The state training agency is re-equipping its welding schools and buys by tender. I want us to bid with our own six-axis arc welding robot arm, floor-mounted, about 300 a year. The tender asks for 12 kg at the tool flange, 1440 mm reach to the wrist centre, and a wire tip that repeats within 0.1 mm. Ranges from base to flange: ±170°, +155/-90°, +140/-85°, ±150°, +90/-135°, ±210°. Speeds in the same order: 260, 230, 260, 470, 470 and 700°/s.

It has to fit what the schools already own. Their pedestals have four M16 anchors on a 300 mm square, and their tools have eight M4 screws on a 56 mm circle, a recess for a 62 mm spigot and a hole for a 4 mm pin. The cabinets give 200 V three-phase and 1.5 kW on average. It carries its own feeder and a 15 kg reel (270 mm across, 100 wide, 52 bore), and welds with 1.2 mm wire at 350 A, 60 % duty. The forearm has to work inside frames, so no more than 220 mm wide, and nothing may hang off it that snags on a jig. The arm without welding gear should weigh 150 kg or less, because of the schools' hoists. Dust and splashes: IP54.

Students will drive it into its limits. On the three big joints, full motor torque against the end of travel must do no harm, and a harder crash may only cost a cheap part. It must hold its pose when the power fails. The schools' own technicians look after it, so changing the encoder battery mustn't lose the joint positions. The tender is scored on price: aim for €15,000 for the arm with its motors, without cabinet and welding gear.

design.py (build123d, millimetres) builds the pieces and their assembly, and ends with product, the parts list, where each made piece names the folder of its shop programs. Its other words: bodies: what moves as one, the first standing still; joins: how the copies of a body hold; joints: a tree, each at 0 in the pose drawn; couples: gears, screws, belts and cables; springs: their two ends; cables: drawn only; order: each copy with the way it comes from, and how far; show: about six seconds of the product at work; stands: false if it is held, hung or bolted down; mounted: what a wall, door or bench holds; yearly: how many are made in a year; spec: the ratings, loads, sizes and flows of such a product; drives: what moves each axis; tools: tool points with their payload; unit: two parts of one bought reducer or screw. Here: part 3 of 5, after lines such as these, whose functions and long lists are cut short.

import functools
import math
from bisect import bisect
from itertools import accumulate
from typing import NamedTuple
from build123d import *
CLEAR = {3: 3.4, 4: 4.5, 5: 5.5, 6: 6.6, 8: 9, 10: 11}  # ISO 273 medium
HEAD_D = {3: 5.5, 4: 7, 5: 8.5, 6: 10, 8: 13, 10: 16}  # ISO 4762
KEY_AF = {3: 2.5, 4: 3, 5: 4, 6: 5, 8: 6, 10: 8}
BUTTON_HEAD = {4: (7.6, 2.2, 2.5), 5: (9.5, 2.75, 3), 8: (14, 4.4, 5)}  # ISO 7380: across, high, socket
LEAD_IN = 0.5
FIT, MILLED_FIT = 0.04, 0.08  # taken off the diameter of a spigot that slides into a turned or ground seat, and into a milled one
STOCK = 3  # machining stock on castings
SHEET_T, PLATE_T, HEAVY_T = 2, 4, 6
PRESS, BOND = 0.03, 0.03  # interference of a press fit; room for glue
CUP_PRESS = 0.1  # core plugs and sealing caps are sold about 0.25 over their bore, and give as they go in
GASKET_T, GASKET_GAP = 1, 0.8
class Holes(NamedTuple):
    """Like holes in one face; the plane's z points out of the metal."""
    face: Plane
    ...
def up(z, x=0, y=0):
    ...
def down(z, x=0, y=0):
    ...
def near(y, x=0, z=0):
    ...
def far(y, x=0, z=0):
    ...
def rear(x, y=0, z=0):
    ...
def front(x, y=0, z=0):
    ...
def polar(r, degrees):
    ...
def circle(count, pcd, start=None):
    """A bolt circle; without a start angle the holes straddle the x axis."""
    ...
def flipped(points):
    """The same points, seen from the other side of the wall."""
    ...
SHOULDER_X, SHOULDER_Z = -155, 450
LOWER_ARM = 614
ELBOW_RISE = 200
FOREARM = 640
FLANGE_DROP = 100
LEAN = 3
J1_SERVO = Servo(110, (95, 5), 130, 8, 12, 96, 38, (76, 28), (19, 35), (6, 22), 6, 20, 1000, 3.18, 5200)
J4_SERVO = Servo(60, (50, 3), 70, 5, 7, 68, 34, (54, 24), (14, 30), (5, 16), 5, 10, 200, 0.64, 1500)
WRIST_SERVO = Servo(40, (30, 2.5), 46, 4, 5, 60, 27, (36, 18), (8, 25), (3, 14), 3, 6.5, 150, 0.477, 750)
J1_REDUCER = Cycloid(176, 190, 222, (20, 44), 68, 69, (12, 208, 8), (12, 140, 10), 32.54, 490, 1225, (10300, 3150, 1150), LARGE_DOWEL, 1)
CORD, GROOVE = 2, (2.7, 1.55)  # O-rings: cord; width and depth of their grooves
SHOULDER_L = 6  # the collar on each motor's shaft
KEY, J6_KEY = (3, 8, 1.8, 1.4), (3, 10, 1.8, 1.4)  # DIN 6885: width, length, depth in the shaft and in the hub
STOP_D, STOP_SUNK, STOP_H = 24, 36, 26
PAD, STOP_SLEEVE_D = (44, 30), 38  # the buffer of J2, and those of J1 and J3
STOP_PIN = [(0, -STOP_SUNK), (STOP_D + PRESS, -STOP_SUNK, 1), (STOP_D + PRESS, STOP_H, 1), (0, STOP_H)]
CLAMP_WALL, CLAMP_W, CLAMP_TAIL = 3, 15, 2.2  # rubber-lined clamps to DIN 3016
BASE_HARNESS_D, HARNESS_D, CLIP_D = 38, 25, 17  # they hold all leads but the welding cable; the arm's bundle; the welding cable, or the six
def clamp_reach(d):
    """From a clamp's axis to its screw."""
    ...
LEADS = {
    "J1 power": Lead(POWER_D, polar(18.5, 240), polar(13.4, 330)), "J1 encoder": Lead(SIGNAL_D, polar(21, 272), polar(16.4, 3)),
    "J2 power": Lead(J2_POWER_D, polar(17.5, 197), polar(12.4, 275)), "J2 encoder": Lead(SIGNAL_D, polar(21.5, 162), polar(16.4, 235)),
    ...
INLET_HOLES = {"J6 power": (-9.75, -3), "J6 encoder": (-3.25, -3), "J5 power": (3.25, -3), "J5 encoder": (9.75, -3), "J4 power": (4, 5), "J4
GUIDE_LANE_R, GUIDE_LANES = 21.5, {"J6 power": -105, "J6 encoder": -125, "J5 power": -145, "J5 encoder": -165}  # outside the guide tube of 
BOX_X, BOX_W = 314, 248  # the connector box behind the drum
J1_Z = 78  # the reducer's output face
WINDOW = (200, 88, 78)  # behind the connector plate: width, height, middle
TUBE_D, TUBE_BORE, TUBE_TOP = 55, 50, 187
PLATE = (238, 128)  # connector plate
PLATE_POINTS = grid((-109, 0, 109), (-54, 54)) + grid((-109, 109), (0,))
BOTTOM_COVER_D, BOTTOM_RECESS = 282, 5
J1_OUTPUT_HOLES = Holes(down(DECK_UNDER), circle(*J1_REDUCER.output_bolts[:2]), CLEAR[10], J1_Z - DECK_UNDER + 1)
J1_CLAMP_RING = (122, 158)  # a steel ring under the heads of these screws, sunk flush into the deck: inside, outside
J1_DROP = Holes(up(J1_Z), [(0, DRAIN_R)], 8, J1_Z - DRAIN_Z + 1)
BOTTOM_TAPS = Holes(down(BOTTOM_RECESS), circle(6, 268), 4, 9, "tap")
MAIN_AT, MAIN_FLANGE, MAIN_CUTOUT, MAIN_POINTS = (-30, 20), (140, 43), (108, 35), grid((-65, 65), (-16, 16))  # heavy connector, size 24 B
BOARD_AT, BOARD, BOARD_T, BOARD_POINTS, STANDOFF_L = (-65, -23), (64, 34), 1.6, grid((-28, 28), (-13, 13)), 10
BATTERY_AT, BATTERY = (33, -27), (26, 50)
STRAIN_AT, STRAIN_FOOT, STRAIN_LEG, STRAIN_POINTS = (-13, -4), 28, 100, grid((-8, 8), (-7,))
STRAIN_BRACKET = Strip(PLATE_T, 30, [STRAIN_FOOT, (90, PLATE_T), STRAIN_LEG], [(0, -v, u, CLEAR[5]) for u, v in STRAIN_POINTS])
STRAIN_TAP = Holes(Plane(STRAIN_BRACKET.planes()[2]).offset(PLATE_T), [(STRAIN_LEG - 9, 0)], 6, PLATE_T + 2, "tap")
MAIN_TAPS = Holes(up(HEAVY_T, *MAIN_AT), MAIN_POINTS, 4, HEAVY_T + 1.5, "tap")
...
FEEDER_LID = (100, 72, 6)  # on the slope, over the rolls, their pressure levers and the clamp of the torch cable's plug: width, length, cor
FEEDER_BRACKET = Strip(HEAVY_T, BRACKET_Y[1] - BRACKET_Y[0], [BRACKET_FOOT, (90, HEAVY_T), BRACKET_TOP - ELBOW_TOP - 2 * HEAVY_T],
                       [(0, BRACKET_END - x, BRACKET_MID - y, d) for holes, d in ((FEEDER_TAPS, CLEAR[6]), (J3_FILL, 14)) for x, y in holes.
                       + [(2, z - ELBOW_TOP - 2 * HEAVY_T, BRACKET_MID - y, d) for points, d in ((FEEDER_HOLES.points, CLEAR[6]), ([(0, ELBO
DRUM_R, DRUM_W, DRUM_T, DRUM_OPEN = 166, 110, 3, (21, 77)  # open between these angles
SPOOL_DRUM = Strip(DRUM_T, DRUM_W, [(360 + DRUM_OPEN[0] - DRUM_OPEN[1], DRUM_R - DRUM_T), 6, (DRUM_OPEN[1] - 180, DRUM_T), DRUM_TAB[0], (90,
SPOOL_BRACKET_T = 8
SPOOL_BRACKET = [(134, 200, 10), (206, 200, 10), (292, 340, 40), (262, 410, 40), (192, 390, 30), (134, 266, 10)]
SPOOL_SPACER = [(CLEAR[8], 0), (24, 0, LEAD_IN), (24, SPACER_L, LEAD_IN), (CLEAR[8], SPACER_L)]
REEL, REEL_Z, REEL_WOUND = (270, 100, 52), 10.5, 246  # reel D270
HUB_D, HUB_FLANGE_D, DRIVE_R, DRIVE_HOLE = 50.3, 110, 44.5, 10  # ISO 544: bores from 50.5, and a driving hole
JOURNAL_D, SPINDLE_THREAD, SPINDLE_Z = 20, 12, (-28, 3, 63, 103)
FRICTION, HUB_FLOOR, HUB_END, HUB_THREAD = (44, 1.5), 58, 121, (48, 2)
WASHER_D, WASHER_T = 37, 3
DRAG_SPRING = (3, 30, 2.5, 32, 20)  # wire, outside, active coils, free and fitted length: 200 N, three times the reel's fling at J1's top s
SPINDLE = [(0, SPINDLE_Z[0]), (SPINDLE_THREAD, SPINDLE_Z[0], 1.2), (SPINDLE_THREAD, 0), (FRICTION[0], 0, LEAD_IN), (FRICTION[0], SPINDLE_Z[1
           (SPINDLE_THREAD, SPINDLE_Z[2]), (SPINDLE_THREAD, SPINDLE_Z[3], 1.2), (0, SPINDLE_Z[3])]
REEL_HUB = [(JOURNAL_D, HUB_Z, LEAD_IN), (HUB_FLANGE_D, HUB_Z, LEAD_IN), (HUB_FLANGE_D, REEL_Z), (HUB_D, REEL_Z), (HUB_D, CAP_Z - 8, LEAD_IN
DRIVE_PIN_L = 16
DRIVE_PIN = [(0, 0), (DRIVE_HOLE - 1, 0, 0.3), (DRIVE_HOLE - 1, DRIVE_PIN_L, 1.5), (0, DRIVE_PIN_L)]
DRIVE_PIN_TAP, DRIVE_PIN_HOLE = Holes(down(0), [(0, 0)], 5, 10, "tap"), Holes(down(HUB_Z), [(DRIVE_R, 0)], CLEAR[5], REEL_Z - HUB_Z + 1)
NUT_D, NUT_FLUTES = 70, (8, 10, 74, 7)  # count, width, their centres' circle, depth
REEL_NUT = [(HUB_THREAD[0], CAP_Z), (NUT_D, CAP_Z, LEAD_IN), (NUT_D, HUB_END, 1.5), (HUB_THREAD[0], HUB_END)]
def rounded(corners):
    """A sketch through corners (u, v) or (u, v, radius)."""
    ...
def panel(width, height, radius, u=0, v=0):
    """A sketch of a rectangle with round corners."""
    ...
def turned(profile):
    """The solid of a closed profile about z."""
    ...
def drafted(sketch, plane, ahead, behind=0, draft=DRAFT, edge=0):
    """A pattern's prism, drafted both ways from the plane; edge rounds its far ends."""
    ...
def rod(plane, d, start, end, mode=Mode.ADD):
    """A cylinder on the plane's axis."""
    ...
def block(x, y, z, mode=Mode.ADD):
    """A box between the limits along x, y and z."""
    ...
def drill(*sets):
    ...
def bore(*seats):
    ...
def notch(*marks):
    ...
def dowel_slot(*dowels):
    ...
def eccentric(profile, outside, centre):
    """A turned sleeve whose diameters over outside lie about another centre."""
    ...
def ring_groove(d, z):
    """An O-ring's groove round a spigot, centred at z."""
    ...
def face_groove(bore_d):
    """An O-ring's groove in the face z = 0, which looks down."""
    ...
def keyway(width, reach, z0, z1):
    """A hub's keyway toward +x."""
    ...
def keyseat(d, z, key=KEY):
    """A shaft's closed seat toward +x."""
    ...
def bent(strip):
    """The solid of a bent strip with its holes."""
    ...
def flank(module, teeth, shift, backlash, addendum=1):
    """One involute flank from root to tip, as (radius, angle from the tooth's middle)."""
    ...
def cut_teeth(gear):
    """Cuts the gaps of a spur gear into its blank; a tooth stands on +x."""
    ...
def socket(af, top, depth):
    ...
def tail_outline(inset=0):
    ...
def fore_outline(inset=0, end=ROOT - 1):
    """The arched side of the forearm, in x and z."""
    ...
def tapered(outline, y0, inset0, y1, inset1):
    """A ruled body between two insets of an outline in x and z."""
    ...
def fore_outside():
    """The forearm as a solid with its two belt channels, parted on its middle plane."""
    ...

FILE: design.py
@functools.cache
def fore_room():
    """The gap of the fork, the tunnel of the torch cable and the motors' room."""
    x0, x1, z0, z1, half = MOTOR_ROOM
    with BuildPart() as part:
        extrude(up(-80) * rounded([(-80, -FORK_Y), (FORK_X, -FORK_Y, FORK_R), (FORK_X, FORK_Y, FORK_R), (-80, FORK_Y)]), 190)
        extrude(rear(FORK_X - 60) * rounded([(-half, -40), (half, -40), (half, z0 - 6, 10), (-half, z0 - 6, 10)]), BELLY[0] - FORK_X + 62, dir=(1, 0, 0))
        with BuildPart(mode=Mode.PRIVATE) as belly:
            extrude(rear(BELLY[0]) * rounded([(-half, FORE_UNDER + 6, 8), (half, FORE_UNDER + 6, 8), (half, z0 - 6, 10), (-half, z0 - 6, 10)]), x1 - BELLY[0], dir=(1, 0, 0))
            with Locations(rear(0)):
                add(turned([(0, BELLY[0] + 1), (2 * BELLY[1] - 14, BELLY[0] + 1), (2 * ROOT_R - 28, x1 - 4), (2 * ROOT_R - 28, x1), (0, x1)]))
            split(bisect_by=up(z0 - 6), keep=Keep.BOTTOM)
        add(belly.part)
        rod(rear(0), BORE - 6, x1 - 5, ROOT + 20)
        extrude(near(half) * rounded([(x0, z0, 5), (x1, z0, 5), (x1, z1, 5), (x0, z1, 5)]), 2 * half, dir=(0, -1, 0))
        for x in (x0 + 13, x1 - 13):
            extrude(up(z0 - 8, x) * panel(22, 88, 8), 10)
        for side, x in ((near, J6_MOTOR_X), (far, J5_MOTOR_X)):
            extrude(side(0, x, MOTOR_Z) * panel(MOTOR_WINDOW[0] - 4, MOTOR_WINDOW[1] - 4, 4), PRONG_Y)
        rod(far(0), SUPPORT[1] - 2 * STOCK, -FORE_Y - STOCK, 0)
        rod(far(0), J5_HOUSING_D - 2 * STOCK, 0, FORE_Y + STOCK)
    return part.part


def motor_recess():
    return panel(MOTOR_PLATE[0] + 8, MOTOR_PLATE[1] + 1, 6)


def hatch_recess():
    return panel(HATCH[0] + 1, HATCH[1] + 1, HATCH[2])


def make_forearm():
    with BuildPart() as part:
        add(fore_outside())
        add(fore_room(), mode=Mode.SUBTRACT)
        split(bisect_by=far(FORE_Y), keep=Keep.BOTTOM)
        split(bisect_by=near(-FORE_Y), keep=Keep.BOTTOM)
        for holes in MOTOR_PLATE_TAPS:
            extrude(holes.face * motor_recess(), 25, mode=Mode.SUBTRACT)
            extrude(holes.face * panel(*MOTOR_WINDOW), MOTOR_ROOM[4] - MOTOR_SEAT_Y - 0.5, mode=Mode.SUBTRACT)
        extrude(HATCH_TAPS.face * hatch_recess(), 5, mode=Mode.SUBTRACT)
        for window in HATCH_WINDOWS:
            extrude(HATCH_TAPS.face * panel(*window), MOTOR_ROOM[3] - HATCH_Z - 0.5, mode=Mode.SUBTRACT)
        bore(ROOT_SEAT, J5_SEAT, SUPPORT_SEAT)
        drill(ROOT_TAPS, ROOT_DOWEL, GUIDE_TAPS, J5_TAPS, J5_ZERO, HATCH_TAPS, *COVER_TAPS, *MOTOR_PLATE_TAPS)
        notch(ROOT_MARK)
    return part.part


@functools.cache
def cover_outside(way):
    """A belt cover as a solid, with stock on its rim; way is -1 on the near side, 1 on the far side."""
    with BuildPart() as part:
        add(tapered(fore_outline, way * COVER_PARTING, -0.2, way * (COVER_FACE + 5), 0.2))
        add(tapered(fore_outline, way * (COVER_FACE + 5), 0.2, way * COVER_Y, COVER_SLOPE))
        fillet(part.faces().sort_by(Axis.Y)[-(way > 0)].edges(), 4)
    return part.part


def cover_room(way):
    with BuildPart() as part:
        add(tapered(fore_outline, way * COVER_PARTING, RIM_W, way * (COVER_Y - COVER_WALL), RIM_W + 1))
        fillet(part.faces().sort_by(Axis.Y)[-(way > 0)].edges(), 2)
    return part.part


def belt_cover(way):
    with BuildPart() as part:
        add(cover_outside(way))
        add(cover_room(way), mode=Mode.SUBTRACT)
        split(bisect_by=(far if way > 0 else near)(way * COVER_FACE), keep=Keep.TOP)
        drill(COVER_HOLES[way > 0])
    return part.part


def make_near_belt_cover():
    return belt_cover(-1)


def make_far_belt_cover():
    return belt_cover(1)


# ---------------------------------------------------------------- wrist body

WRIST_PARTING = ROLLER_Z - STOCK


@functools.cache
def wrist_casting():
    """The gear case with its two cheeks, drawn upward from its underside."""
    raw = WRIST[1] / 2 + STOCK + 1
    with BuildSketch() as arch:
        with BuildLine():
            ThreePointArc(polar(CHEEK_R, 3), (0, CHEEK_R), polar(CHEEK_R, 177))
            Polyline(polar(CHEEK_R, 177), (-CHEEK_R - 3.8, WRIST_PARTING), (CHEEK_R + 3.8, WRIST_PARTING), polar(CHEEK_R, 3))
        make_face()
    plan = rounded([(u * (WRIST[0] / 2 + 0.3), v * raw, WRIST_CORNER + 4) for u, v in ((-1, -1), (1, -1), (1, 1), (-1, 1))])
    with BuildPart() as cheeks:
        extrude(near(raw) * arch.sketch, 2 * raw, dir=(0, -1, 0))
        add(drafted(plan, up(WRIST_PARTING), 130, draft=1), mode=Mode.INTERSECT)
        gap, low = CHEEK_GAP / 2, WRIST_Z[1]
        extrude(rear(-70) * rounded([(-gap, low, 3), (gap, low, 3), (gap + 2, 60), (-gap - 2, 60)]), 140, dir=(1, 0, 0), mode=Mode.SUBTRACT)
        extrude(rear(-70) * rounded([(CHEEK_Y + STOCK + 2, low, 3), (80, low), (80, 60), (CHEEK_Y + STOCK, 60)]), 140, dir=(1, 0, 0), mode=Mode.SUBTRACT)
    with BuildPart() as part:
        add(drafted(plan, up(WRIST_PARTING), WRIST_Z[1] - WRIST_PARTING, draft=1, edge=6))
        add(cheeks.part)
    return part.part


def make_wrist_body():
    with BuildPart() as part:
        add(wrist_casting())
        block((-70, 70), (-WRIST[1] / 2, WRIST[1] / 2), (WRIST_Z[0], 60), Mode.INTERSECT)
        add(turned([(0, WRIST_Z[0]), (ROLLER[1] - MILLED_FIT, WRIST_Z[0]), (ROLLER[1] - MILLED_FIT, ROLLER_Z, LEAD_IN), (0, ROLLER_Z)]))
        bore(WRIST_UNDER_SEAT, SLEEVE_SEAT, WAVE_SEAT, BEVEL_SEAT)
        drill(SLEEVE_BORE, ROCKER_HOLES, ROCKER_TAPS, FLANGE_TAPS, WAVE_TAPS, TRUNNION_TAPS, WRIST_ZERO, *J6_PORTS, *CHEEK_PORTS)
    return part.part


def flange_rim():
    return panel(*[size + 2 * FLANGE_RIM[0] for size in WRIST], WRIST_CORNER + FLANGE_RIM[0])


def make_flange_housing():
    with BuildPart() as part:
        extrude(up(-NIP) * panel(*WRIST, WRIST_CORNER), NIP - FLANGE_HOUSING_L)
        extrude(up(-FLANGE_HOUSING_L) * flange_rim(), FLANGE_RIM[1])
        bore(FLANGE_BEARING_SEAT, FLANGE_SEAL_SEAT)
        drill(FLANGE_HOLES)
        notch(FLANGE_MARK)
    return part.part


def motor_cover_shell(wall=0):
    """The cover's body and its narrower end cap, or the room inside them."""
    (width, height, corner), (cap, step) = MOTOR_COVER, MOTOR_COVER_CAP
    with BuildPart() as part:
        for inset, length, edge in ((wall, cap - wall, 0), (wall + step, MOTOR_COVER_L - wall, 14 - wall)):
            add(drafted(panel(width - 2 * inset, height - 2 * inset, corner - inset, 0, -MOTOR_COVER_DROP), up(0), length, draft=MOTOR_COVER_DRAFT, edge=edge))
    return part.part


def motor_cover_rib(wall=0):
    width, length, height = MOTOR_COVER_RIB
    return drafted(panel(12, width - 2 * wall, 3 - wall / 2, 6 + wall - height - MOTOR_COVER[0] / 2, 10), up(0), length - wall, draft=MOTOR_COVER_DRAFT)


def motor_cover_outside():
    with BuildPart() as part:
        add(motor_cover_shell())
        add(motor_cover_rib())
        (u, top), (_, bottom) = MOTOR_COVER_TAPS.points
        add(drafted(panel(16, top - bottom + 14, 7, u, (top + bottom) / 2), up(0), MOTOR_COVER_TAB, draft=2))
    return part.part


def motor_cover_notch():
    (width, height, _), (side, length, lean) = MOTOR_COVER, MOTOR_COVER_NOTCH
    with BuildPart() as part:
        extrude(near(height) * rounded([(side, -1), (width, -1), (width, length), (side + (length + 1) * math.tan(math.radians(lean)), length, 5)]), 2 * height, dir=(0, -1, 0))
    return part.part


def make_j4_motor_cover():
    with BuildPart() as part:
        add(motor_cover_outside())
        add([motor_cover_shell(MOTOR_COVER_WALL), motor_cover_rib(MOTOR_COVER_WALL)], mode=Mode.SUBTRACT)
        add(motor_cover_notch(), mode=Mode.SUBTRACT)
        drill(Holes(up(MOTOR_COVER_TAB), MOTOR_COVER_TAPS.points, CLEAR[4], MOTOR_COVER_TAB + 1))
    return part.part


# ---------------------------------------------------------------- turned pieces and gears


def make_cable_tube():
    with BuildPart() as part:
        add(turned(CABLE_TUBE))
        ring_groove(TUBE_D, TUBE_GROOVE_Z)
        drill(TUBE_HOLES)
    return part.part


def make_centre_gear():
    with BuildPart() as part:
        add(turned(CENTRE_GEAR_BLANK))
        drill(CENTRE_GEAR_HOLES)
        cut_teeth(CENTRE_GEAR)
    return part.part


def make_j1_pinion():
    with BuildPart() as part:
        add(turned(J1_PINION_BLANK))
        keyway(J1_SERVO.key[0], J1_KEYWAY, 0, J1_PINION_L)
        cut_teeth(J1_PINION)
    return part.part


def make_j4_shaft():
    with BuildPart() as part:
        add(turned(J4_SHAFT))
        dowel_slot(J4_SHAFT_DOWEL)
        drill(J4_SHAFT_HOLES, RING_GEAR_TAPS)
    return part.part


def make_j4_bearing_housing():
    with BuildPart() as part:
        add(turned(J4_HOUSING))
        ring_groove(J4_HOUSING_D, J4_GROOVE_Z)
        drill(J4_HOUSING_TAPS)
    return part.part


def make_ring_gear():
    with BuildPart() as part:
        add(turned(RING_GEAR_BLANK))
        drill(RING_GEAR_HOLES)
        cut_teeth(RING_GEAR)
    return part.part


def make_j4_pinion():
    with BuildPart() as part:
        add(turned(J4_PINION_BLANK))
        drill(J4_PINION_HOLES)
        cut_teeth(J4_PINION)
    return part.part


def bush_flange():
    """The outline of the J4 eccentric's flange with its lever."""
    reach, width = BUSH_LEVER
    with BuildSketch(up(0, y=ECCENTRIC)) as sketch:
        Circle(BUSH_FLANGE[0] / 2)
        add(panel(width, reach, 4, 0, reach / 2))
        fillet(sketch.vertices().filter_by(lambda v: abs(math.hypot(v.X, v.Y) - BUSH_FLANGE[0] / 2) < 0.01 and v.Y > 1), 6.5)
    return sketch.sketch

def make_j4_eccentric():
    with BuildPart() as part:
        add(eccentric(J4_BUSH, GEARHEAD[2] + 1, (0, ECCENTRIC)))
        extrude(bush_flange(), -BUSH_L, mode=Mode.INTERSECT)
        with Locations((0, ECCENTRIC)):
            ring_groove(BUSH_D, BUSH_GROOVE_Z)
        drill(BUSH_HOLE)
    return part.part


def make_guide_tube():
    with BuildPart() as part:
        add(turned(GUIDE_TUBE))
        with BuildSketch(up(GUIDE_Z)):
            for name, angle in GUIDE_LANES.items():
                with Locations(polar(GUIDE_LANE_R + 10, angle)):
                    SlotCenterToCenter(20, LEADS[name].d, angle)
        extrude(amount=GUIDE_COLLAR[1] - GUIDE_Z, mode=Mode.SUBTRACT)
        drill(Holes(up(GUIDE_Z + GUIDE_FLANGE_T), GUIDE_TAPS.points, CLEAR[4], GUIDE_FLANGE_T + 1))
    return part.part


def make_stop_pin():
    return turned(STOP_PIN)


def buffer(outline):
    with BuildPart() as part:
        add(drafted(outline, up(0), STOP_H, draft=0.5))
        rod(up(0), STOP_D + PRESS + 2 * BOND, 0, STOP_H, Mode.SUBTRACT)
    return part.part


def make_stop_pad():
    return buffer(panel(*PAD, 4))


def make_stop_sleeve():
    return buffer(Circle(STOP_SLEEVE_D / 2))


def make_j5_spacer():
    return turned(J5_SPACER)


def make_j6_spacer():
    return turned(J6_SPACER)


def make_j5_input_housing():
    with BuildPart() as part:
        add(turned(J5_HOUSING))
        drill(J5_RING_HOLES, J5_FLANGE_HOLES)
    return part.part


def make_j5_input_shaft():
    with BuildPart() as part:
        add(turned(J5_SHAFT))
        for d, z in zip((WAVE_BORE, INPUT_BEARING[0]), KEY_Z):
            keyseat(d, z)
    return part.part


def make_trunnion():
    with BuildPart() as part:
        add(turned(TRUNNION))
        drill(TRUNNION_HOLES, JACKING_TAPS)
    return part.part


def make_j6_sleeve():
    _, z, height = SLEEVE_FLAT
    with BuildPart() as part:
        add(eccentric(SLEEVE, INPUT_BEARING[1], (-ECCENTRIC, 0)))
        block((-SLEEVE_D, ROCKER_X), (-SLEEVE_D, SLEEVE_D), (z - height / 2, z + height / 2), Mode.SUBTRACT)
    return part.part


def make_j6_pinion_shaft():
    with BuildPart() as part:
        add(turned(J6_SHAFT))
        block((-10, -J6_FLAT[0]), (-10, 10), J6_FLAT[1:], Mode.SUBTRACT)
        keyseat(NEEDLE[0], J6_KEY_Z, J6_KEY)
        cut_teeth(J6_PINION)
    return part.part


def make_tool_flange():
    with BuildPart() as part:
        add(turned(TOOL_FLANGE))
        drill(RING_GEAR_TAPS, TOOL_TAPS, TOOL_PIN)
    return part.part


def make_torch_mount():
    with BuildPart() as part:
        add(turned(TORCH_MOUNT))
        drill(MOUNT_HOLES, MOUNT_PIN, SENSOR_TAPS)
        notch(MOUNT_MARK)
    return part.part


def make_spool_spacer():
    return turned(SPOOL_SPACER)


def make_reel_spindle():
    return turned(SPINDLE)


def make_reel_hub():
    with BuildPart() as part:
        add(turned(REEL_HUB))
        drill(DRIVE_PIN_HOLE)
    return part.part


def make_drive_pin():
    with BuildPart() as part:
        add(turned(DRIVE_PIN))
        drill(DRIVE_PIN_TAP)
    return part.part


def make_reel_nut():
    count, width, pcd, depth = NUT_FLUTES
    with BuildPart() as part:
        add(turned(REEL_NUT))
        for u, v in circle(count, pcd):
            rod(up(HUB_END, u, v), width, -depth, 0, Mode.SUBTRACT)
    return part.part


def make_drag_spring():
    wire, outside, _, _, fitted = DRAG_SPRING
    return ring(outside - 2 * wire, outside, fitted)


# ---------------------------------------------------------------- sheet pieces


def ring(inside, outside, height):
    with BuildPart() as part:
        with BuildSketch():
            Circle(outside / 2)
            Circle(inside / 2, mode=Mode.SUBTRACT)
        extrude(amount=height)
    return part.part


def pierce(points, d):
    """Round holes in the open sketch."""
    add([Face(Wire.make_circle(d / 2, up(0, u, v))) for u, v in points], mode=Mode.SUBTRACT)


def make_bottom_cover():
    with BuildPart() as part:
        with BuildSketch():
            Circle(BOTTOM_COVER_D / 2)
            pierce(BOTTOM_TAPS.points, CLEAR[4])
        extrude(amount=SHEET_T)
    return part.part


def connector_plate_blank():
    with BuildPart() as part:
        with BuildSketch():
            RectangleRounded(*PLATE, 8)
            with Locations(MAIN_AT):
                RectangleRounded(*MAIN_CUTOUT, 3, mode=Mode.SUBTRACT)
            pierce(PLATE_POINTS, CLEAR[5])
        extrude(amount=HEAVY_T)
    return part.part


CONNECTOR_TAPS = [MAIN_TAPS, BOARD_TAPS, BATTERY_TAP, WELD_PORT, FEEDER_PORT, GAS_PORT, PLATE_EARTH, STRAIN_TAPS]


def make_connector_plate():
    with BuildPart() as part:
        add(connector_plate_blank())
        drill(*CONNECTOR_TAPS)
    return part.part


def make_plate_gasket():
    with BuildPart() as part:
        with BuildSketch():
            RectangleRounded(*PLATE, 8)
            RectangleRounded(*WINDOW[:2], 10, mode=Mode.SUBTRACT)
            pierce(PLATE_POINTS, CLEAR[5])
        extrude(amount=GASKET_T)
    return part.part


def make_battery_board():
    with BuildPart() as part:
        with BuildSketch():
            RectangleRounded(*BOARD, 2)
            pierce(BOARD_POINTS, 3.2)
        extrude(amount=BOARD_T)
    return part.part


def make_end_washer():
    return ring(CLEAR[J1_SERVO.end_tap], END_WASHER_D, PLATE_T)


def make_strain_bracket():
    with BuildPart() as part:
        add(bent(STRAIN_BRACKET))
        drill(STRAIN_TAP)
    return part.part


def make_tube_bung():
    d, thick, flat = BUNG_LIP
    with BuildPart() as part:
        rod(up(0), d, 0, thick)
        extrude(Plane(Rot(0, 0, J1_MOTOR_ANGLE)) * panel(d, d, 1, flat + d / 2), thick, mode=Mode.SUBTRACT)
        add(turned([(0, -BUNG_T), (BUNG_D + BUNG_SQUEEZE, -BUNG_T, 1), (BUNG_D + BUNG_SQUEEZE, 0), (0, 0)]))
        for lead in LEADS.values():
            rod(up(0, *lead.tube), lead.d, -BUNG_T, thick, Mode.SUBTRACT)
    return part.part


def clamp_ring(size, holes):
    with BuildPart() as part:
        with BuildSketch():
            Circle(size[1] / 2)
            Circle(size[0] / 2, mode=Mode.SUBTRACT)
            pierce(holes.points, holes.d)
        extrude(amount=PLATE_T)
    return part.part


def make_j1_clamp_ring():
    return clamp_ring(J1_CLAMP_RING, J1_OUTPUT_HOLES)


def make_j2_clamp_ring():
    return clamp_ring(CLAMP_RINGS[0], J2_OUTPUT_HOLES)


def make_j3_clamp_ring():
    return clamp_ring(CLAMP_RINGS[1], J3_OUTPUT_HOLES)


def make_hatch():
    with BuildPart() as part:
        with BuildSketch():
            RectangleRounded(*HATCH)
            pierce(HATCH_TAPS.points, CLEAR[4])
        extrude(amount=SHEET_T)
    return part.part


def make_hatch_gasket():
    with BuildPart() as part:
        with BuildSketch():
            RectangleRounded(*HATCH)
            add([panel(*window) for window in HATCH_WINDOWS], mode=Mode.SUBTRACT)
            pierce(HATCH_TAPS.points, CLEAR[4])
        extrude(amount=GASKET_T)
    return part.part


def make_head_lid():
    with BuildPart() as part:
        with BuildSketch():
            add(rounded(tail_outline()))
            Circle(HEAD_D_OUT / 2)
            with Locations((LID_X, 0)):
                Rectangle(TAIL_X, HEAD_D_OUT, align=(Align.MIN, Align.CENTER), mode=Mode.INTERSECT)
            pierce(LID_POINTS, CLEAR[5])
        extrude(amount=SHEET_T)
    return part.part


def make_inlet_plate():
    with BuildPart() as part:
        with BuildSketch():
            Circle(INLET_PLATE_D / 2)
            pierce([(0, 0)], INLET_GROMMET[0])
            pierce(INLET_TAPS.points, CLEAR[4])
        extrude(amount=SHEET_T)
    return part.part


def make_harness_cover():
    return bent(HARNESS_COVER)


def motor_plate_blank():
    with BuildPart() as part:
        with BuildSketch():
            RectangleRounded(*MOTOR_PLATE, 5)
            Circle(WRIST_SERVO.pilot[0] / 2 + 0.15, mode=Mode.SUBTRACT)
            with Locations(*MOTOR_PLATE_POINTS):  # the slots tension the belt
                SlotCenterToCenter(MOTOR_SLIDE, CLEAR[4], mode=Mode.SUBTRACT)
        extrude(amount=PLATE_T)
    return part.part


def make_motor_plate():
    with BuildPart() as part:
        add(motor_plate_blank())
        drill(WRIST_MOTOR_TAPS)
    return part.part


def make_cover_gasket():
    with BuildPart() as part:
        with BuildSketch():
            add(fore_outline(0.3))
            add(fore_outline(RIM_W), mode=Mode.SUBTRACT)
            pierce(COVER_POINTS, CLEAR[4])
        extrude(amount=GASKET_T)
    return part.part


def make_guard_pad():
    with BuildPart() as part:
        extrude(panel(*GUARD[:2], 3), GUARD[2])
    return part.part


def make_feeder_bracket():
    return bent(FEEDER_BRACKET)


def about_spool(points):
    return [(u - SPOOL_AT[0], v - SPOOL_AT[1], *radius) for u, v, *radius in points]


def make_spool_bracket():
    with BuildPart() as part:
        with BuildSketch():
            add(rounded(about_spool(SPOOL_BRACKET)))
            pierce(about_spool(SPOOL_POINTS), CLEAR[8])
            pierce([(0, 0)], SPINDLE_THREAD + 1)
        extrude(amount=SPOOL_BRACKET_T)
    return part.part


def make_drum_back():
    with BuildPart() as part:
        with BuildSketch():
            Circle(DRUM_R)
            pierce(about_spool(SPOOL_POINTS), CLEAR[8])
            pierce([(0, 0)], SPINDLE_THREAD + 1)
        extrude(amount=SHEET_T)
    return part.part


def make_spool_drum():
    return bent(SPOOL_DRUM)


# ---------------------------------------------------------------- bought: servo motors; z = 0 is the flange face, the shaft points to -z, the plugs to +x


def servo_section(servo, inset=0):
    """The square body with a groove at each corner for the screws."""
    reach = HEAD_D[servo.screw] / 2 + 1
    with BuildSketch() as sketch:
        RectangleRounded(servo.frame - 2 * inset, servo.frame - 2 * inset, 3)
        with Locations(*circle(4, servo.pcd + (40 - 2 * reach) * math.sqrt(2))):
            RectangleRounded(40, 40, reach, mode=Mode.SUBTRACT)
    return sketch.sketch


def rotor_pack(servo, air=0):
    """The magnets inside the stator: diameter, from z, to z."""
    return servo.frame / 2 + 2 * air, servo.flange + 4 - air, servo.stator - 8 + air


def end_tap(servo):
    return Holes(down(-servo.shaft[1]), [(0, 0)], servo.end_tap, 2.5 * servo.end_tap + 1, "tap")


def power_entry(servo):
    """Where the power and brake cable enters its plug."""
    return servo.frame / 2 + servo.plug / 2, servo.plug, servo.stator - 4 - 2 * servo.plug


def encoder_entry(servo):
    return servo.frame / 2 + min(servo.plug, 18) / 2, 0, servo.stator + servo.brake + servo.cap[1] / 2 - 0.4 * servo.plug


def make_stator(servo):
    x, y, z = power_entry(servo)
    with BuildPart() as part:
        extrude(panel(servo.frame, servo.frame, servo.frame / 13), servo.flange)
        extrude(up(servo.flange) * servo_section(servo), servo.stator - servo.flange)
        add(turned([(0, 0), (servo.pilot[0] - MILLED_FIT, 0), (servo.pilot[0] - MILLED_FIT, -servo.pilot[1], LEAD_IN), (0, -servo.pilot[1])]))
        extrude(up(z, x - 1, y) * panel(servo.plug + 2, servo.plug, servo.plug / 4), 2 * servo.plug)
        rod(up(0), servo.shaft[0] + 7, -servo.pilot[1], servo.stator, Mode.SUBTRACT)
        rod(up(0), *rotor_pack(servo, 0.5), Mode.SUBTRACT)
        drill(Holes(up(servo.flange), circle(4, servo.pcd), CLEAR[servo.screw], servo.flange + 1))
        if servo.frame > 100:
            face_groove(servo.pilot[0] + 3)
    return part.part


def make_rotor(servo):
    (d, length), (width, key) = servo.shaft, servo.key
    with BuildPart() as part:
        add(turned([(0, -length), (d - FIT / 2, -length, LEAD_IN), (d - FIT / 2, -SHOULDER_L), (d + 6, -SHOULDER_L), (d + 6, servo.stator + servo.brake + 6), (0, servo.stator + servo.brake + 6)]))
        rod(up(0), *rotor_pack(servo))
        extrude(rear(d / 2 - 1, z=1.5 + key / 2 - length) * panel(width, key, width / 2 - 0.1), 1 + 0.4 * width)
        drill(end_tap(servo))
    return part.part


def make_brake(servo):
    with BuildPart() as part:
        extrude(up(servo.stator) * servo_section(servo, servo.frame // 50), servo.brake)
        rod(up(0), round(1.06 * servo.frame), 0, 200, Mode.INTERSECT)
        rod(up(0), servo.shaft[0] + 7, 0, 200, Mode.SUBTRACT)
    return part.part


def make_encoder(servo):
    z = servo.stator + servo.brake
    with BuildPart() as part:
        rod(up(z), servo.cap[0], 0, servo.cap[1])
        fillet(part.edges().sort_by(Axis.Z)[-1], servo.cap[1] / 5)
        plug = rear(0, z=z + servo.cap[1] / 2)
        extrude(plug * panel(1.2 * servo.plug, 1.2 * servo.plug, servo.plug / 8), servo.frame / 2 - 1)  # the socket's square foot
        rod(plug, 0.8 * servo.plug, 0, servo.frame / 2 + min(servo.plug, 18))
        rod(up(z), servo.shaft[0] + 7, 0, 7, Mode.SUBTRACT)
    return part.part


# ---------------------------------------------------------------- bought: reducers, without their teeth


def output_taps(unit):
    count, pcd, thread = unit.output_bolts
    return Holes(down(0), circle(count, pcd, 0 if count % 2 else None), thread, 2.25 * thread, "tap")


def output_ring(unit):
    """The bore of the O-ring in the output face."""
    return round(unit.output_bolts[1] - 2.5 * unit.output_bolts[2] - 3)


def make_reducer_output(unit):
    d, b = unit.output_d, unit.bore
    with BuildPart() as part:
        add(turned([(b, 0), (d - MILLED_FIT, 0, 1), (d - MILLED_FIT, 24), (d + 6, 24), (d + 6, 38), (d, 38), (d, unit.height - 1), (b, unit.height - 1), (b, 20.5), (b + 7, 20.5), (b + 7, 11.5), (b, 11.5)]))
        face_groove(output_ring(unit))
        drill(output_taps(unit), unit.dowel_hole(down(0)))
        if unit is J1_REDUCER:
            drill(Holes(down(0), flipped(J1_DROP.points), J1_DROP.d, unit.height))
    return part.part


def make_reducer_case(unit):
    d, (z0, z1), (count, pcd, thread) = unit.output_d + 1, unit.flange, unit.case_bolts
    with BuildPart() as part:
        add(turned([(d, 12.5), (unit.body_d, 12.5, 1), (unit.body_d, z0), (unit.flange_d, z0, 0.5), (unit.flange_d, z1, 0.5), (unit.body_d - MILLED_FIT, z1), (unit.body_d - MILLED_FIT, unit.height, 1), (d, unit.height), (d, 38.5), (d + 6, 38.5), (d + 6, 23.5), (d, 23.5)]))
        ring_groove(unit.body_d, unit.height - 12)
        drill(Holes(down(z0), circle(count, pcd), CLEAR[thread], z1 - z0 + 1))
    return part.part


def input_sleeve(unit, bore_d, top):
    d = unit.bore - 1
    return turned([(bore_d, 8), (d, 8), (d, 12), (d + 7, 12), (d + 7, 20), (d, 20), (d, top), (bore_d, top)])


INPUT_WEB = 6
CENTRE_GEAR_TAPS = Holes(up(J1_GEAR_Z - J1_Z), CENTRE_GEAR_HOLES.points, 5, 12, "tap")


def make_hollow_input():
    top = J1_GEAR_Z - J1_Z
    with BuildPart() as part:
        add(input_sleeve(J1_REDUCER, TUBE_D + 4, top))
        add(turned([(TUBE_D + 4, J1_REDUCER.height + 1), (96, J1_REDUCER.height + 1), (96, top), (CENTRE_BORE - FIT, top), (CENTRE_BORE - FIT, top + 4, LEAD_IN), (TUBE_D + 4, top + 4)]))
        drill(CENTRE_GEAR_TAPS)
    return part.part


def make_input_gear(unit, servo, motor_z):
    """The input gear, which is keyed on the motor's shaft and held by a screw through its web."""
    end = motor_z - servo.shaft[1]
    with BuildPart() as part:
        add(input_sleeve(unit, CLEAR[servo.end_tap], motor_z - SHOULDER_L - 2))
        rod(up(0), servo.shaft[0], end, motor_z, Mode.SUBTRACT)
        rod(up(0), 12, 0, end - INPUT_WEB, Mode.SUBTRACT)
        keyway(servo.key[0], servo.shaft[0] / 2 + 2.8, end, motor_z)
    return part.part


GEARHEAD_TAPS = Holes(down(-GEARHEAD_NOSE), J4_PINION_HOLES.points, 4, 10, "tap")


def make_gearhead_case():
    side, length, pilot, nose = GEARHEAD
    with BuildPart() as part:
        extrude(panel(side, side, 4), length)
        add(turned([(0, 0), (pilot - MILLED_FIT, 0), (pilot - MILLED_FIT, -nose, LEAD_IN), (0, -nose)]))
        add(turned([(0, -nose), (41, -nose), (41, 1.5), (47, 1.5), (47, 8.5), (41, 8.5), (41, 40.5), (30, 40.5), (30, length - 3.5), (J4_SERVO.pilot[0], length - 3.5), (J4_SERVO.pilot[0], length), (0, length)]), mode=Mode.SUBTRACT)
        ring_groove(pilot, 0.5 - nose / 2)
        drill(Holes(up(length), circle(4, J4_SERVO.pcd), CLEAR[5], length + 1))
    return part.part


def make_gearhead_output():
    with BuildPart() as part:
        add(turned([(10, -GEARHEAD_NOSE - 4), (J4_PINION_BORE - FIT, -GEARHEAD_NOSE - 4, LEAD_IN), (J4_PINION_BORE - FIT, -GEARHEAD_NOSE), (40, -GEARHEAD_NOSE), (40, 2), (46, 2), (46, 8), (40, 8), (40, 14.5), (10, 14.5)]))
        drill(GEARHEAD_TAPS)
    return part.part


J4_WAVE_END = -33
WAVE_HUB_TAP = Holes(up(WAVE_END - 0.5), [(0, 0)], 4, WAVE_END - 0.5 - WAVE_HUB[1], "tap")


def make_j4_wave_generator():
    """A screw through its web draws it against the collar of the motor's shaft."""
    d, length = J4_SERVO.shaft
    with BuildPart() as part:
        add(turned([(CLEAR[5], J4_WAVE_END), (40, J4_WAVE_END), (40, -8), (d + 6, -8), (d + 6, -SHOULDER_L), (d, -SHOULDER_L, 0.3), (d, -length - 0.5), (CLEAR[5], -length - 0.5)]))
        keyway(J4_SERVO.key[0], d / 2 + 2.3, -length - 0.5, -SHOULDER_L)
    return part.part


def make_j5_wave_generator():
    (hub, end), top = WAVE_HUB, J5_INNER - 2
    with BuildPart() as part:
        add(turned([(0, end), (hub, end), (hub, WAVE_END - 0.5), (40, WAVE_END - 0.5), (40, top), (WAVE_BORE, top, 0.3), (WAVE_BORE, WAVE_END - 0.5), (0, WAVE_END - 0.5)]))
        keyway(KEY[0], WAVE_BORE / 2 + KEY[3], WAVE_END + 1, top)
        drill(WAVE_HUB_TAP)
    return part.part


WAVE_RING_TAPS = Holes(up(J5_RING_Y), J5_RING_HOLES.points, 3, 7, "tap")


def make_wave_output():
    """Grease runs round the step of its spigot and in at its middle."""
    (flange, thick, spigot, length, fixed, _), (width, reach, angles), eye = WAVE_UNIT, WAVE_LUGS, WAVE_HUB[0] + 4
    with BuildPart() as part:
        add(turned([(eye, CHEEK_Y - length), (spigot - 10, CHEEK_Y - length), (spigot - 10, CHEEK_Y - 6), (spigot - MILLED_FIT, CHEEK_Y - 6, LEAD_IN), (spigot - MILLED_FIT, CHEEK_Y), (flange, CHEEK_Y), (flange, CHEEK_Y + thick, LEAD_IN),
                    (fixed + 1, CHEEK_Y + thick), (fixed + 1, CHEEK_Y + 7.5), (fixed + 5, CHEEK_Y + 7.5), (fixed + 5, CHEEK_Y + 2), (41, CHEEK_Y + 2), (41, WAVE_END - 1.5), (eye, WAVE_END - 1.5)]))
        for angle in angles:
            extrude(up(CHEEK_Y).rotated((0, 0, angle)) * panel(12, width, 3, reach - 6), thick)
        drill(Holes(up(CHEEK_Y + thick), WAVE_TAPS.points, CLEAR[3], thick + 1))
    return part.part


def make_wave_ring():
    fixed = WAVE_UNIT[4]
    with BuildPart() as part:
        add(turned([(41, CHEEK_Y + 2.5), (fixed + 4, CHEEK_Y + 2.5), (fixed + 4, CHEEK_Y + 7), (fixed, CHEEK_Y + 7), (fixed, J5_RING_Y, LEAD_IN), (J5_PILOT[0], J5_RING_Y, LEAD_IN), (J5_PILOT[0], J5_INNER - 0.5), (30, J5_INNER - 0.5),
                    (30, J5_INNER - 1.5), (41, J5_INNER - 1.5)]))
        drill(WAVE_RING_TAPS)
    return part.part


# ---------------------------------------------------------------- bought: bevel gears, belts and pulleys


def bevel(teeth, mate, shift, hub):
    """A straight bevel gear with its apex at the origin and a tooth on +x; hub continues its profile from the heel back to the axis."""
    cone = math.atan2(teeth, mate)
    heel = BEVEL_MODULE * teeth / 2 / math.sin(cone)
    toe, spur = 1 - BEVEL_FACE / heel, teeth / math.cos(cone)

    def spot(h, across=0, scale=1):
        return Vector(heel * math.sin(cone) + h * math.cos(cone), across, heel * math.cos(cone) - h * math.sin(cone)) * scale

    tip, root = BEVEL_MODULE * (1 + shift), BEVEL_MODULE * (shift - 1.25)
    side = [(q, math.pi / spur - a) for q, a in flank(BEVEL_MODULE, spur, shift, BEVEL_PLAY / 2, 1.15)]
    left = [(q * math.cos(a) - BEVEL_MODULE * spur / 2, q * math.sin(a)) for q, a in side]
    gap = [*left, (tip + 1, left[-1][1]), (tip + 1, -left[-1][1]), *flipped(left[::-1])]
    rim = [spot(root - 0.3, 0, toe), spot(tip, 0, toe), spot(tip), spot(root - 0.3)]
    with BuildPart() as part:
        add(turned([(0, rim[0].Z), *[(2 * p.X, p.Z) for p in rim], *hub]))
        with PolarLocations(0, teeth, 180 / teeth):
            add(Solid.make_loft([Wire.make_polygon([spot(h, across, scale) for h, across in gap]) for scale in (toe - 0.05, 1.02)], ruled=True), mode=Mode.SUBTRACT)
    return part.part


BEVEL_END_TAP = Holes(up(J6_SHAFT_END - J6_OFFSET), [(0, 0)], 4, 9, "tap")
SET_SCREW = (3, 4)
SET_SCREW_TAP = Holes(front(-J6_FLAT[0] - SET_SCREW[1], z=-J6_SET_Z), [(0, 0)], SET_SCREW[0], SET_SCREW[1] + 0.5, "tap", drilled=SET_SCREW[1] + 0.6)


def make_bevel_pinion():
    seat, end, d = TRUNNION_INNER - SHIM[2] - J6_OFFSET, J6_SHAFT_END - J6_OFFSET, TRUNNION_BEARING[0]
    with BuildPart() as part:
        add(bevel(*BEVEL_TEETH, BEVEL_SHIFT, [(16.5, seat), (d, seat), (d, end, LEAD_IN), (0, end)]))
        keyseat(d, J6_INPUT_KEY_Z - J6_OFFSET)
        drill(BEVEL_END_TAP)
    return part.part


def make_bevel_wheel():
    hub, end = 2 * (J6_FLAT[0] + SET_SCREW[1]), -SLEEVE_Z[1] - SHIM[2]
    with BuildPart() as part:
        add(bevel(*BEVEL_TEETH[::-1], -BEVEL_SHIFT, [(hub, 12.5), (hub, end, LEAD_IN), (0, end)]))
        rod(up(0), NEEDLE[0] + FIT / 2, 0, end, Mode.SUBTRACT)
        keyway(J6_KEY[0], NEEDLE[0] / 2 + J6_KEY[3], 0, end)
        drill(SET_SCREW_TAP)
    return part.part


def pitch_r(teeth):
    return teeth * BELT_PITCH / math.tau

def make_pulley(teeth, bore_d, seat=PULLEY_SEAT, web=PULLEY_WEB):
    """z = 0 is the middle of the belt; the keyed bore ends at a web for the end screw, and a groove lies on +x."""
    r, half = pitch_r(teeth) - BELT_LAND, PULLEY_FACE / 2
    with BuildPart() as part:
        with BuildSketch(up(-half)):
            Circle(r)
            with PolarLocations(r, teeth):
                Polygon((0.3, 1.15), (-1.28, 0.6), (-1.28, -0.6), (0.3, -1.15), align=None, mode=Mode.SUBTRACT)
        extrude(amount=PULLEY_FACE)
        for way in (-1, 1):
            rod(up(0), round(2 * r + 4), way * half, way * (half + PULLEY_FLANGE))
        if seat > BELT_Y - half - PULLEY_FLANGE:  # hollowed for the nose of the trunnion
            rod(up(0), 33, -10, seat - BELT_Y + 0.7, Mode.SUBTRACT)
        rod(up(0), PULLEY_HUB[0], seat - BELT_Y, 0)
        add(turned([(0, -10), (bore_d, -10), (bore_d, web[0]), (CLEAR[bore_d // 2 - 1], web[0]), (CLEAR[bore_d // 2 - 1], web[1]), (9, web[1]), (9, 10), (0, 10)]), mode=Mode.SUBTRACT)
        keyway(KEY[0], bore_d / 2 + KEY[3], -10, web[0])
    return part.part


class Belt(NamedTuple):
    """An endless belt from the driven pulley at the origin to the motor's on +x."""
    teeth: int
    driven: int
    span: float
    groove: float  # the angle of a groove of the driven pulley

    @property
    def slant(self):
        return math.asin((pitch_r(self.driven) - pitch_r(MOTOR_TEETH)) / self.span)

    @property
    def first(self):
        """How far along the upper run the first tooth lies."""
        return (math.pi / 2 - self.slant - math.radians(self.groove)) * pitch_r(self.driven) % BELT_PITCH

    @property
    def motor_groove(self):
        return math.degrees(math.pi / 2 - self.slant - (self.first - self.span * math.cos(self.slant)) % BELT_PITCH / pitch_r(MOTOR_TEETH))

    def spot(self, s, h):
        """The point s along the loop and h outside the pitch line."""
        a, r1, r2, run = self.slant, pitch_r(self.driven), pitch_r(MOTOR_TEETH), self.span * math.cos(self.slant)
        s %= self.teeth * BELT_PITCH
        if s < run:
            return (r1 + h) * math.sin(a) + s * math.cos(a), (r1 + h) * math.cos(a) - s * math.sin(a)
        if (s := s - run) < r2 * (math.pi - 2 * a):
            return self.span + (r2 + h) * math.sin(a + s / r2), (r2 + h) * math.cos(a + s / r2)
        if (s := s - r2 * (math.pi - 2 * a)) < run:
            return self.span + (r2 + h) * math.sin(a) - s * math.cos(a), -(r2 + h) * math.cos(a) - s * math.sin(a)
        return (r1 + h) * math.sin(a - (s - run) / r1), -(r1 + h) * math.cos(a - (s - run) / r1)


def make_belt(belt):
    half = [(u, -BELT_LAND - depth) for u, depth in BELT_TOOTH]
    inside = [belt.spot(belt.first + k * BELT_PITCH + u, h) for k in range(belt.teeth) for u, h in [(-u, h) for u, h in half[::-1]] + half]
    (x1, y1), (x2, y2) = belt.spot(0, BELT_BACK), belt.spot(belt.span * math.cos(belt.slant), BELT_BACK)
    with BuildPart() as part:
        with BuildLine() as back:
            Line((x1, y1), (x2, y2))
            ThreePointArc((x2, y2), (belt.span + pitch_r(MOTOR_TEETH) + BELT_BACK, 0), (x2, -y2))
            Line((x2, -y2), (x1, -y1))
            ThreePointArc((x1, -y1), (-pitch_r(belt.driven) - BELT_BACK, 0), (x1, y1))
        extrude(up(-BELT_W / 2) * Face(back.wire(), [Wire.make_polygon(inside)]), BELT_W, dir=(0, 0, 1))
    return part.part


# ---------------------------------------------------------------- bought: bearings, seals and fasteners


def make_bearing_ring(size, outer):
    inside, outside, width, shoulder = size
    return turned([(shoulder + 0.4, 0), (outside, 0, 0.3), (outside, width, 0.3), (shoulder + 0.4, width)]) if outer else ring(inside, shoulder, width)


def make_needle_bearing_cup():
    with BuildPart() as cup:
        Cylinder(NEEDLE_BEARING_OD / 2, NEEDLE_BEARING_L)
        fillet(cup.edges().filter_by(GeomType.CIRCLE), 0.8 * NEEDLE_BEARING_WALL)  # drawn and rolled over
        Cylinder(NEEDLE_BEARING_OD / 2 - NEEDLE_BEARING_WALL, NEEDLE_BEARING_L - 2 * NEEDLE_BEARING_WALL, mode=Mode.SUBTRACT)
        Cylinder(NEEDLE_BEARING_BORE / 2 + 0.2 * NEEDLE_BEARING_NEEDLE, NEEDLE_BEARING_L, mode=Mode.SUBTRACT)  # the lips keep the cage in
    return Pos(0, 0, NEEDLE_BEARING_L / 2) * cup.part


def make_needle_bearing_needles():
    middle, room = (NEEDLE_BEARING_BORE + NEEDLE_BEARING_NEEDLE) / 2, NEEDLE_BEARING_L - 2 * NEEDLE_BEARING_WALL
    with BuildPart() as needles:
        Cylinder(middle + 0.25 * NEEDLE_BEARING_NEEDLE, room - 0.2)  # the cage
        Cylinder(middle - 0.2 * NEEDLE_BEARING_NEEDLE, room, mode=Mode.SUBTRACT)
        with PolarLocations(middle, NEEDLE_BEARING_N):
            Cylinder(NEEDLE_BEARING_NEEDLE / 2 - 0.01, room - 0.4 * NEEDLE_BEARING_NEEDLE - 0.6)
    return Pos(0, 0, NEEDLE_BEARING_L / 2) * needles.part


def make_cup_plug(d, height, wall):
    """A core plug or a sealing cap, open toward +z; its rim lies on z = 0."""
    d += CUP_PRESS
    return turned([(0, -height), (d, -height, wall), (d, 0), (d - 2 * wall, 0), (d - 2 * wall, wall - height, wall / 2), (0, wall - height)])


def make_raced_ring(size, outer):
    """A ring of a large bearing; the rolling row is drawn as a ridge on the inner one."""
    inside, outside, width = size
    gap, seat, ridge = (inside + outside) / 2 + (0.5 if outer else -0.5), outside if outer else inside, width / 4
    return turned([(gap, 0), (seat, 0, LEAD_IN), (seat, width, LEAD_IN), (gap, width), (gap, width / 2 + ridge), (gap + 2 * ridge, width / 2), (gap, width / 2 - ridge)])


def make_lip_seal(size):
    """The air side lies on z = 0."""
    inside, outside, width = size
    section = [(0.93, 0), (1, 0.1), (1, 0.9), (0.93, 1), (0.72, 1), (0.72, 0.3), (0.42, 0.3), (0.42, 0.9), (0.25, 0.95), (-0.02, 0.72), (0.2, 0.28), (0.22, 0)]
    return turned([(inside + a * (outside - inside), b * width) for a, b in section])


def make_o_ring(bore_d):
    with BuildPart() as part:
        Torus((bore_d + CORD) / 2, CORD / 2)
    return part.part


@functools.cache
def make_cap_screw(d, length):
    with BuildPart() as part:
        add(turned([(0, -length), (d, -length, 0.12 * d), (d, 0), (HEAD_D[d], 0), (HEAD_D[d], d, 0.1 * d), (0, d)]))
        socket(KEY_AF[d], d, d / 2)
    return part.part


@functools.cache
def make_button_screw(d, length):
    across, high, af = BUTTON_HEAD[d]
    with BuildPart() as part:
        add(turned([(0, -length), (d, -length, 0.12 * d), (d, 0), (across, 0), (across, 0.15 * high), (0.9 * across, 0.4 * high), (0.7 * across, 0.75 * high), (0.42 * across, high), (0, high)]))
        socket(af, high, 0.55 * high)
    return part.part


def make_headless(d, length, af):
    """A set screw or a taper plug."""
    with BuildPart() as part:
        add(turned([(0, -length), (d, -length, 0.35), (d, 0), (0, 0)]))
        socket(af, 0, 0.4 * length)
    return part.part


def make_nut(d, af, high, collar=0):
    with BuildPart() as part:
        extrude(rounded(circle(6, af / math.cos(math.pi / 6))), high - collar)
        rod(up(0), af - 1, 0, high)
        rod(up(0), d, 0, high, Mode.SUBTRACT)
    return part.part


def make_dowel(d, length):
    return turned([(0, 0), (d + PRESS / 2, 0, 0.075 * d), (d + PRESS / 2, length, 0.075 * d), (0, length)])


def make_key(key):
    with BuildPart() as part:
        with BuildSketch():
            SlotOverall(key[1], key[0])
        extrude(amount=key[0])
        chamfer(part.faces().filter_by(Plane.XY).edges(), 0.2)
    return part.part


def make_standoff():
    with BuildPart() as part:
        extrude(rounded(circle(6, 6.35)), STANDOFF_L)
        rod(up(0), 3, -6, 0)
        rod(up(0), 3, STANDOFF_L - 6, STANDOFF_L, Mode.SUBTRACT)
    return part.part


def make_clamp(d):
    """A rubber-lined P-clip; what it holds runs along y."""
    with BuildPart() as part:
        rod(near(0, z=d / 2 + CLAMP_WALL), d + 2 * CLAMP_WALL, -CLAMP_W / 2, CLAMP_W / 2)
        extrude(panel(clamp_reach(d) + CLAMP_W / 2, CLAMP_W, 4, (clamp_reach(d) + CLAMP_W / 2) / 2), CLAMP_TAIL)
        rod(near(0, z=d / 2 + CLAMP_WALL), d, -CLAMP_W, CLAMP_W, Mode.SUBTRACT)
        rod(up(0, clamp_reach(d)), CLEAR[6], -1, 5, Mode.SUBTRACT)
    return part.part


def make_inlet_grommet():
    hole, lips, thick = INLET_GROMMET
    with BuildPart() as part:
        add(turned([(0, -thick), (lips, -thick), (lips, 0), (hole + 0.4, 0), (hole + 0.4, SHEET_T), (lips, SHEET_T), (lips, SHEET_T + thick), (0, SHEET_T + thick)]))
        for name, at in INLET_HOLES.items():
            rod(up(0, *at), LEADS[name].d, -thick, SHEET_T + thick, Mode.SUBTRACT)
    return part.part


# ---------------------------------------------------------------- bought: connectors and battery; z = 0 is the plate's outer face

INSERT_DEPTH, PORT_DEPTH, MAIN_FLANGE_T = 18, 22, 5


def make_main_connector():
    with BuildPart() as part:
        extrude(panel(*MAIN_FLANGE, 4), MAIN_FLANGE_T)
        extrude(panel(MAIN_CUTOUT[0] + 6, MAIN_FLANGE[1] - 2, 5), 29)
        extrude(panel(MAIN_CUTOUT[0] - 2, MAIN_CUTOUT[1] - 1, 3), -INSERT_DEPTH)
        extrude(up(29) * panel(MAIN_CUTOUT[0], MAIN_CUTOUT[1], 3), -14, mode=Mode.SUBTRACT)
        for u in (-36, 0, 36):  # the modules for motors, brakes and encoders
            extrude(up(15, u) * panel(30, 26, 2), 11)
        for u in (-40, 40):  # the pins of the hood's locking levers
            rod(near(0, u, 18), 7, -MAIN_FLANGE[1] / 2 - 3, MAIN_FLANGE[1] / 2 + 3)
        drill(Holes(up(MAIN_FLANGE_T), MAIN_POINTS, CLEAR[4], MAIN_FLANGE_T + 1))
    return part.part


def make_port(thread, af, length, mouth, passage=0):
    """A round socket or union that is screwed into the plate."""
    with BuildPart() as part:
        extrude(rounded(circle(6, af / math.cos(math.pi / 6))), 6)
        add(turned([(passage, -PORT_DEPTH), (0.7 * thread, -PORT_DEPTH, 1), (0.7 * thread, -10), (thread, -10, 1), (thread, 0), (af - 2, 0), (af - 2, length, 1), (mouth, length, 0.5), (mouth, 4), (passage, 4)]))
    return part.part


LUG_W, LUG_T, LUG_END, LUG_TUBE, EARTH_WASHER = 8.5, 1.7, 15.75, (3.1, 4.8), (5.1, 9.2, 1.2)


def make_earth_lug():
    """A tube terminal for M5; the wire leaves along +x."""
    with BuildPart() as part:
        extrude(rounded([(-LUG_W / 2, -LUG_W / 2, 4), (LUG_END - 9, -LUG_W / 2), (LUG_END - 6, 0), (LUG_END - 9, LUG_W / 2), (-LUG_W / 2, LUG_W / 2, 4)]), LUG_T)
        rod(rear(0, z=LUG_TUBE[1] / 2 + 0.1), LUG_TUBE[1], LUG_END - 9, LUG_END)
        rod(rear(0, z=LUG_TUBE[1] / 2 + 0.1), LUG_TUBE[0], LUG_END - 5, LUG_END, Mode.SUBTRACT)
        rod(up(0), 5.3, 0, LUG_T, Mode.SUBTRACT)
    return part.part


def make_battery():
    return turned([(0, -BATTERY[1] / 2), (BATTERY[0], -BATTERY[1] / 2, 1), (BATTERY[0], BATTERY[1] / 2, 1), (0, BATTERY[1] / 2)])


# ---------------------------------------------------------------- bought: torch, feeder and reel

WIRE_WAY = 4


def make_collision_sensor():
    with BuildPart() as part:
        add(turned([(WIRE_WAY, -SENSOR_SPIGOT), (MOUNT_BORE - 0.2, -SENSOR_SPIGOT, 1), (MOUNT_BORE - 0.2, 0), (MOUNT_D - 2, 0), (MOUNT_D - 2, SENSOR_FLANGE, 1), (77, SENSOR_FLANGE), (77, 24, 2), (70, 24), (70, 36), (56, SENSOR_L), (WIRE_WAY, SENSOR_L)]))
        drill(Holes(up(SENSOR_FLANGE), SENSOR_TAPS.points, CLEAR[4], SENSOR_FLANGE + 1))
    return part.part


def make_neck_holder():
    length = -NECK_Z - FLANGE_DROP - MOUNT_L - SENSOR_L
    return turned([(WIRE_WAY, 0), (50, 0), (50, 14), (46, 16), (40, length - 16), (36, length - 14), (36, length, 3), (WIRE_WAY, length)])


NECK_END = Pos(0, 0, NECK_BEND_Z) * Rot(0, -NECK_ANGLE, 0) * Rot(180, 0, 0)  # z runs from the bend to the wire's end


def make_swan_neck():
    with BuildPart() as part:
        with BuildLine() as path:
            FilletPolyline((0, 0, NECK_Z), (0, 0, NECK_BEND_Z), (NECK_END * Pos(0, 0, NOZZLE_S[0])).position, radius=NECK_R)
        with BuildSketch(up(NECK_Z)):
            Circle(NECK_D / 2)
            Circle(WIRE_WAY / 2, mode=Mode.SUBTRACT)
        sweep(path=path.line)
    return part.part


def make_insulator():
    return turned([(WIRE_WAY, NOZZLE_S[0]), (19, NOZZLE_S[0], 1), (19, NOZZLE_S[1]), (WIRE_WAY, NOZZLE_S[1])])


def make_gas_nozzle():
    _, start, end = NOZZLE_S
    return turned([(16, start), (19, start), (19, end - 24), (15, end), (12, end), (16, end - 24)])


def make_contact_tip():
    """The M6 tip for 1.2 wire in its diffuser, whose four holes let the gas into the nozzle."""
    _, start, end = NOZZLE_S
    with BuildPart() as part:
        add(turned([(WIRE_WAY, start), (16, start), (16, start + 10), (12, start + 12), (11, start + 34), (8, start + 34), (8, end - 8), (5, end - 2), (1.4, end - 2), (1.4, start + 30), (WIRE_WAY, start + 28)]))
        for side in (rear, near):
            rod(side(0, z=start + 20), 2.5, -8, 8, Mode.SUBTRACT)
    return part.part


def make_wire_feeder():
    with BuildPart() as part:
        extrude(near(FEEDER_Y[1]) * rounded(FEEDER), FEEDER_Y[1] - FEEDER_Y[0], dir=(0, -1, 0))
        fillet(part.faces().filter_by(Plane.XZ).edges(), 3)
        rod(rear(0, z=ELBOW_RISE), 34, FEEDER_NOSE, FEEDER[0][0])  # the torch cable's socket
        rod(rear(FEEDER_BACK, z=ELBOW_RISE), 14, 0, 10)  # the wire's inlet
        for x, z, d in FEEDER_PORTS.values():
            rod(far(FEEDER_Y[1], x, z), d, 0, 12)
        width, length, corner = FEEDER_LID
        extrude(FEEDER_SLOPE * (panel(width, length, corner) - panel(width - 2, length - 2, corner - 1)), -2, mode=Mode.SUBTRACT)  # the lid's seam, ribs and thumb screw
        for u in (-width / 4, width / 4):
            add(drafted(panel(8, length - 12, 3, u), FEEDER_SLOPE, 3, draft=10))
        rod(Plane(Location(FEEDER_SLOPE) * Pos(0, 12 - length / 2)), 14, 0, 6)
        drill(FEEDER_HOLES)
    return part.part


def make_hub_plug():
    """Three ribs, 0.8 over the hub's bore, hold it."""
    d = WASHER_D + 1
    ribs = [corner for z in (-8, -5.5, -3) for corner in ((d - 1, z), (d + 0.8, z + 1.5), (d - 1, z + 1.5))]
    return turned([(0, 0), (d - 4, 0), (d - 4, -8), *ribs, (d - 1, 0), (HUB_THREAD[0] - 3, 0), (HUB_THREAD[0] - 3, 1.5, 0.7), (0, 1.5)])


def make_wire_reel():
    d, width, inside = REEL
    cheek, core = 4, 110
    with BuildPart() as part:
        add(turned([(inside, 0, 1), (core, 0), (core, 2), (d - 16, 2), (d - 16, 0), (d, 0, 1), (d, cheek + 2), (REEL_WOUND, cheek + 2), (REEL_WOUND, width - cheek - 2), (d, width - cheek - 2), (d, width, 1),
                    (d - 16, width), (d - 16, width - 2), (core, width - 2), (core, width), (inside, width, 1)]))
        rod(up(0, DRIVE_R), DRIVE_HOLE, 0, DRIVE_PIN_L + 4, Mode.SUBTRACT)
    return part.part


# ---------------------------------------------------------------- where the pieces stand

WORLD, OVER = Location(), Rot(180, 0, 0)
LOWER = Pos(SHOULDER_X, 0, SHOULDER_Z) * Rot(0, -LEAN, 0)
ELBOW = LOWER * Pos(0, 0, LOWER_ARM)
FORE = ELBOW * Pos(-FOREARM, 0, ELBOW_RISE)


def lift(z):
    return Pos(0, 0, z)


def turn(degrees):
    return Rot(0, 0, degrees)


def on(frame, holes, height=None):
    """The places of screws in these holes: on the counterbore's floor, or so high over the face."""
    return [frame * place for place in holes.places(-(holes.sink or (0, 0))[1] if height is None else height)]


def flange_places(frame, servo):
    return [frame * Pos(u, v, servo.flange) for u, v in circle(4, servo.pcd)]


def case_places(frame, unit):
    return [frame * Pos(u, v, unit.flange[0]) * OVER for u, v in circle(*unit.case_bolts[:2])]


PANEL = Location(rear(BOX_X + GASKET_GAP, z=WINDOW[2]))
BOARD_PLACE = PANEL * Pos(*BOARD_AT, -STANDOFF_L) * OVER
BATTERY_CLAMP = PANEL * Pos(*BATTERY_AT) * OVER * turn(-90)
STRAIN = PANEL * Pos(*STRAIN_AT) * OVER * turn(90)
BASE_CLAMP = on(STRAIN, STRAIN_TAP)[0] * turn(90) * Pos(-clamp_reach(BASE_HARNESS_D), 0)

J1_UNIT, J1_MOTOR = lift(J1_Z), Location(J1_MOTOR_FACE)
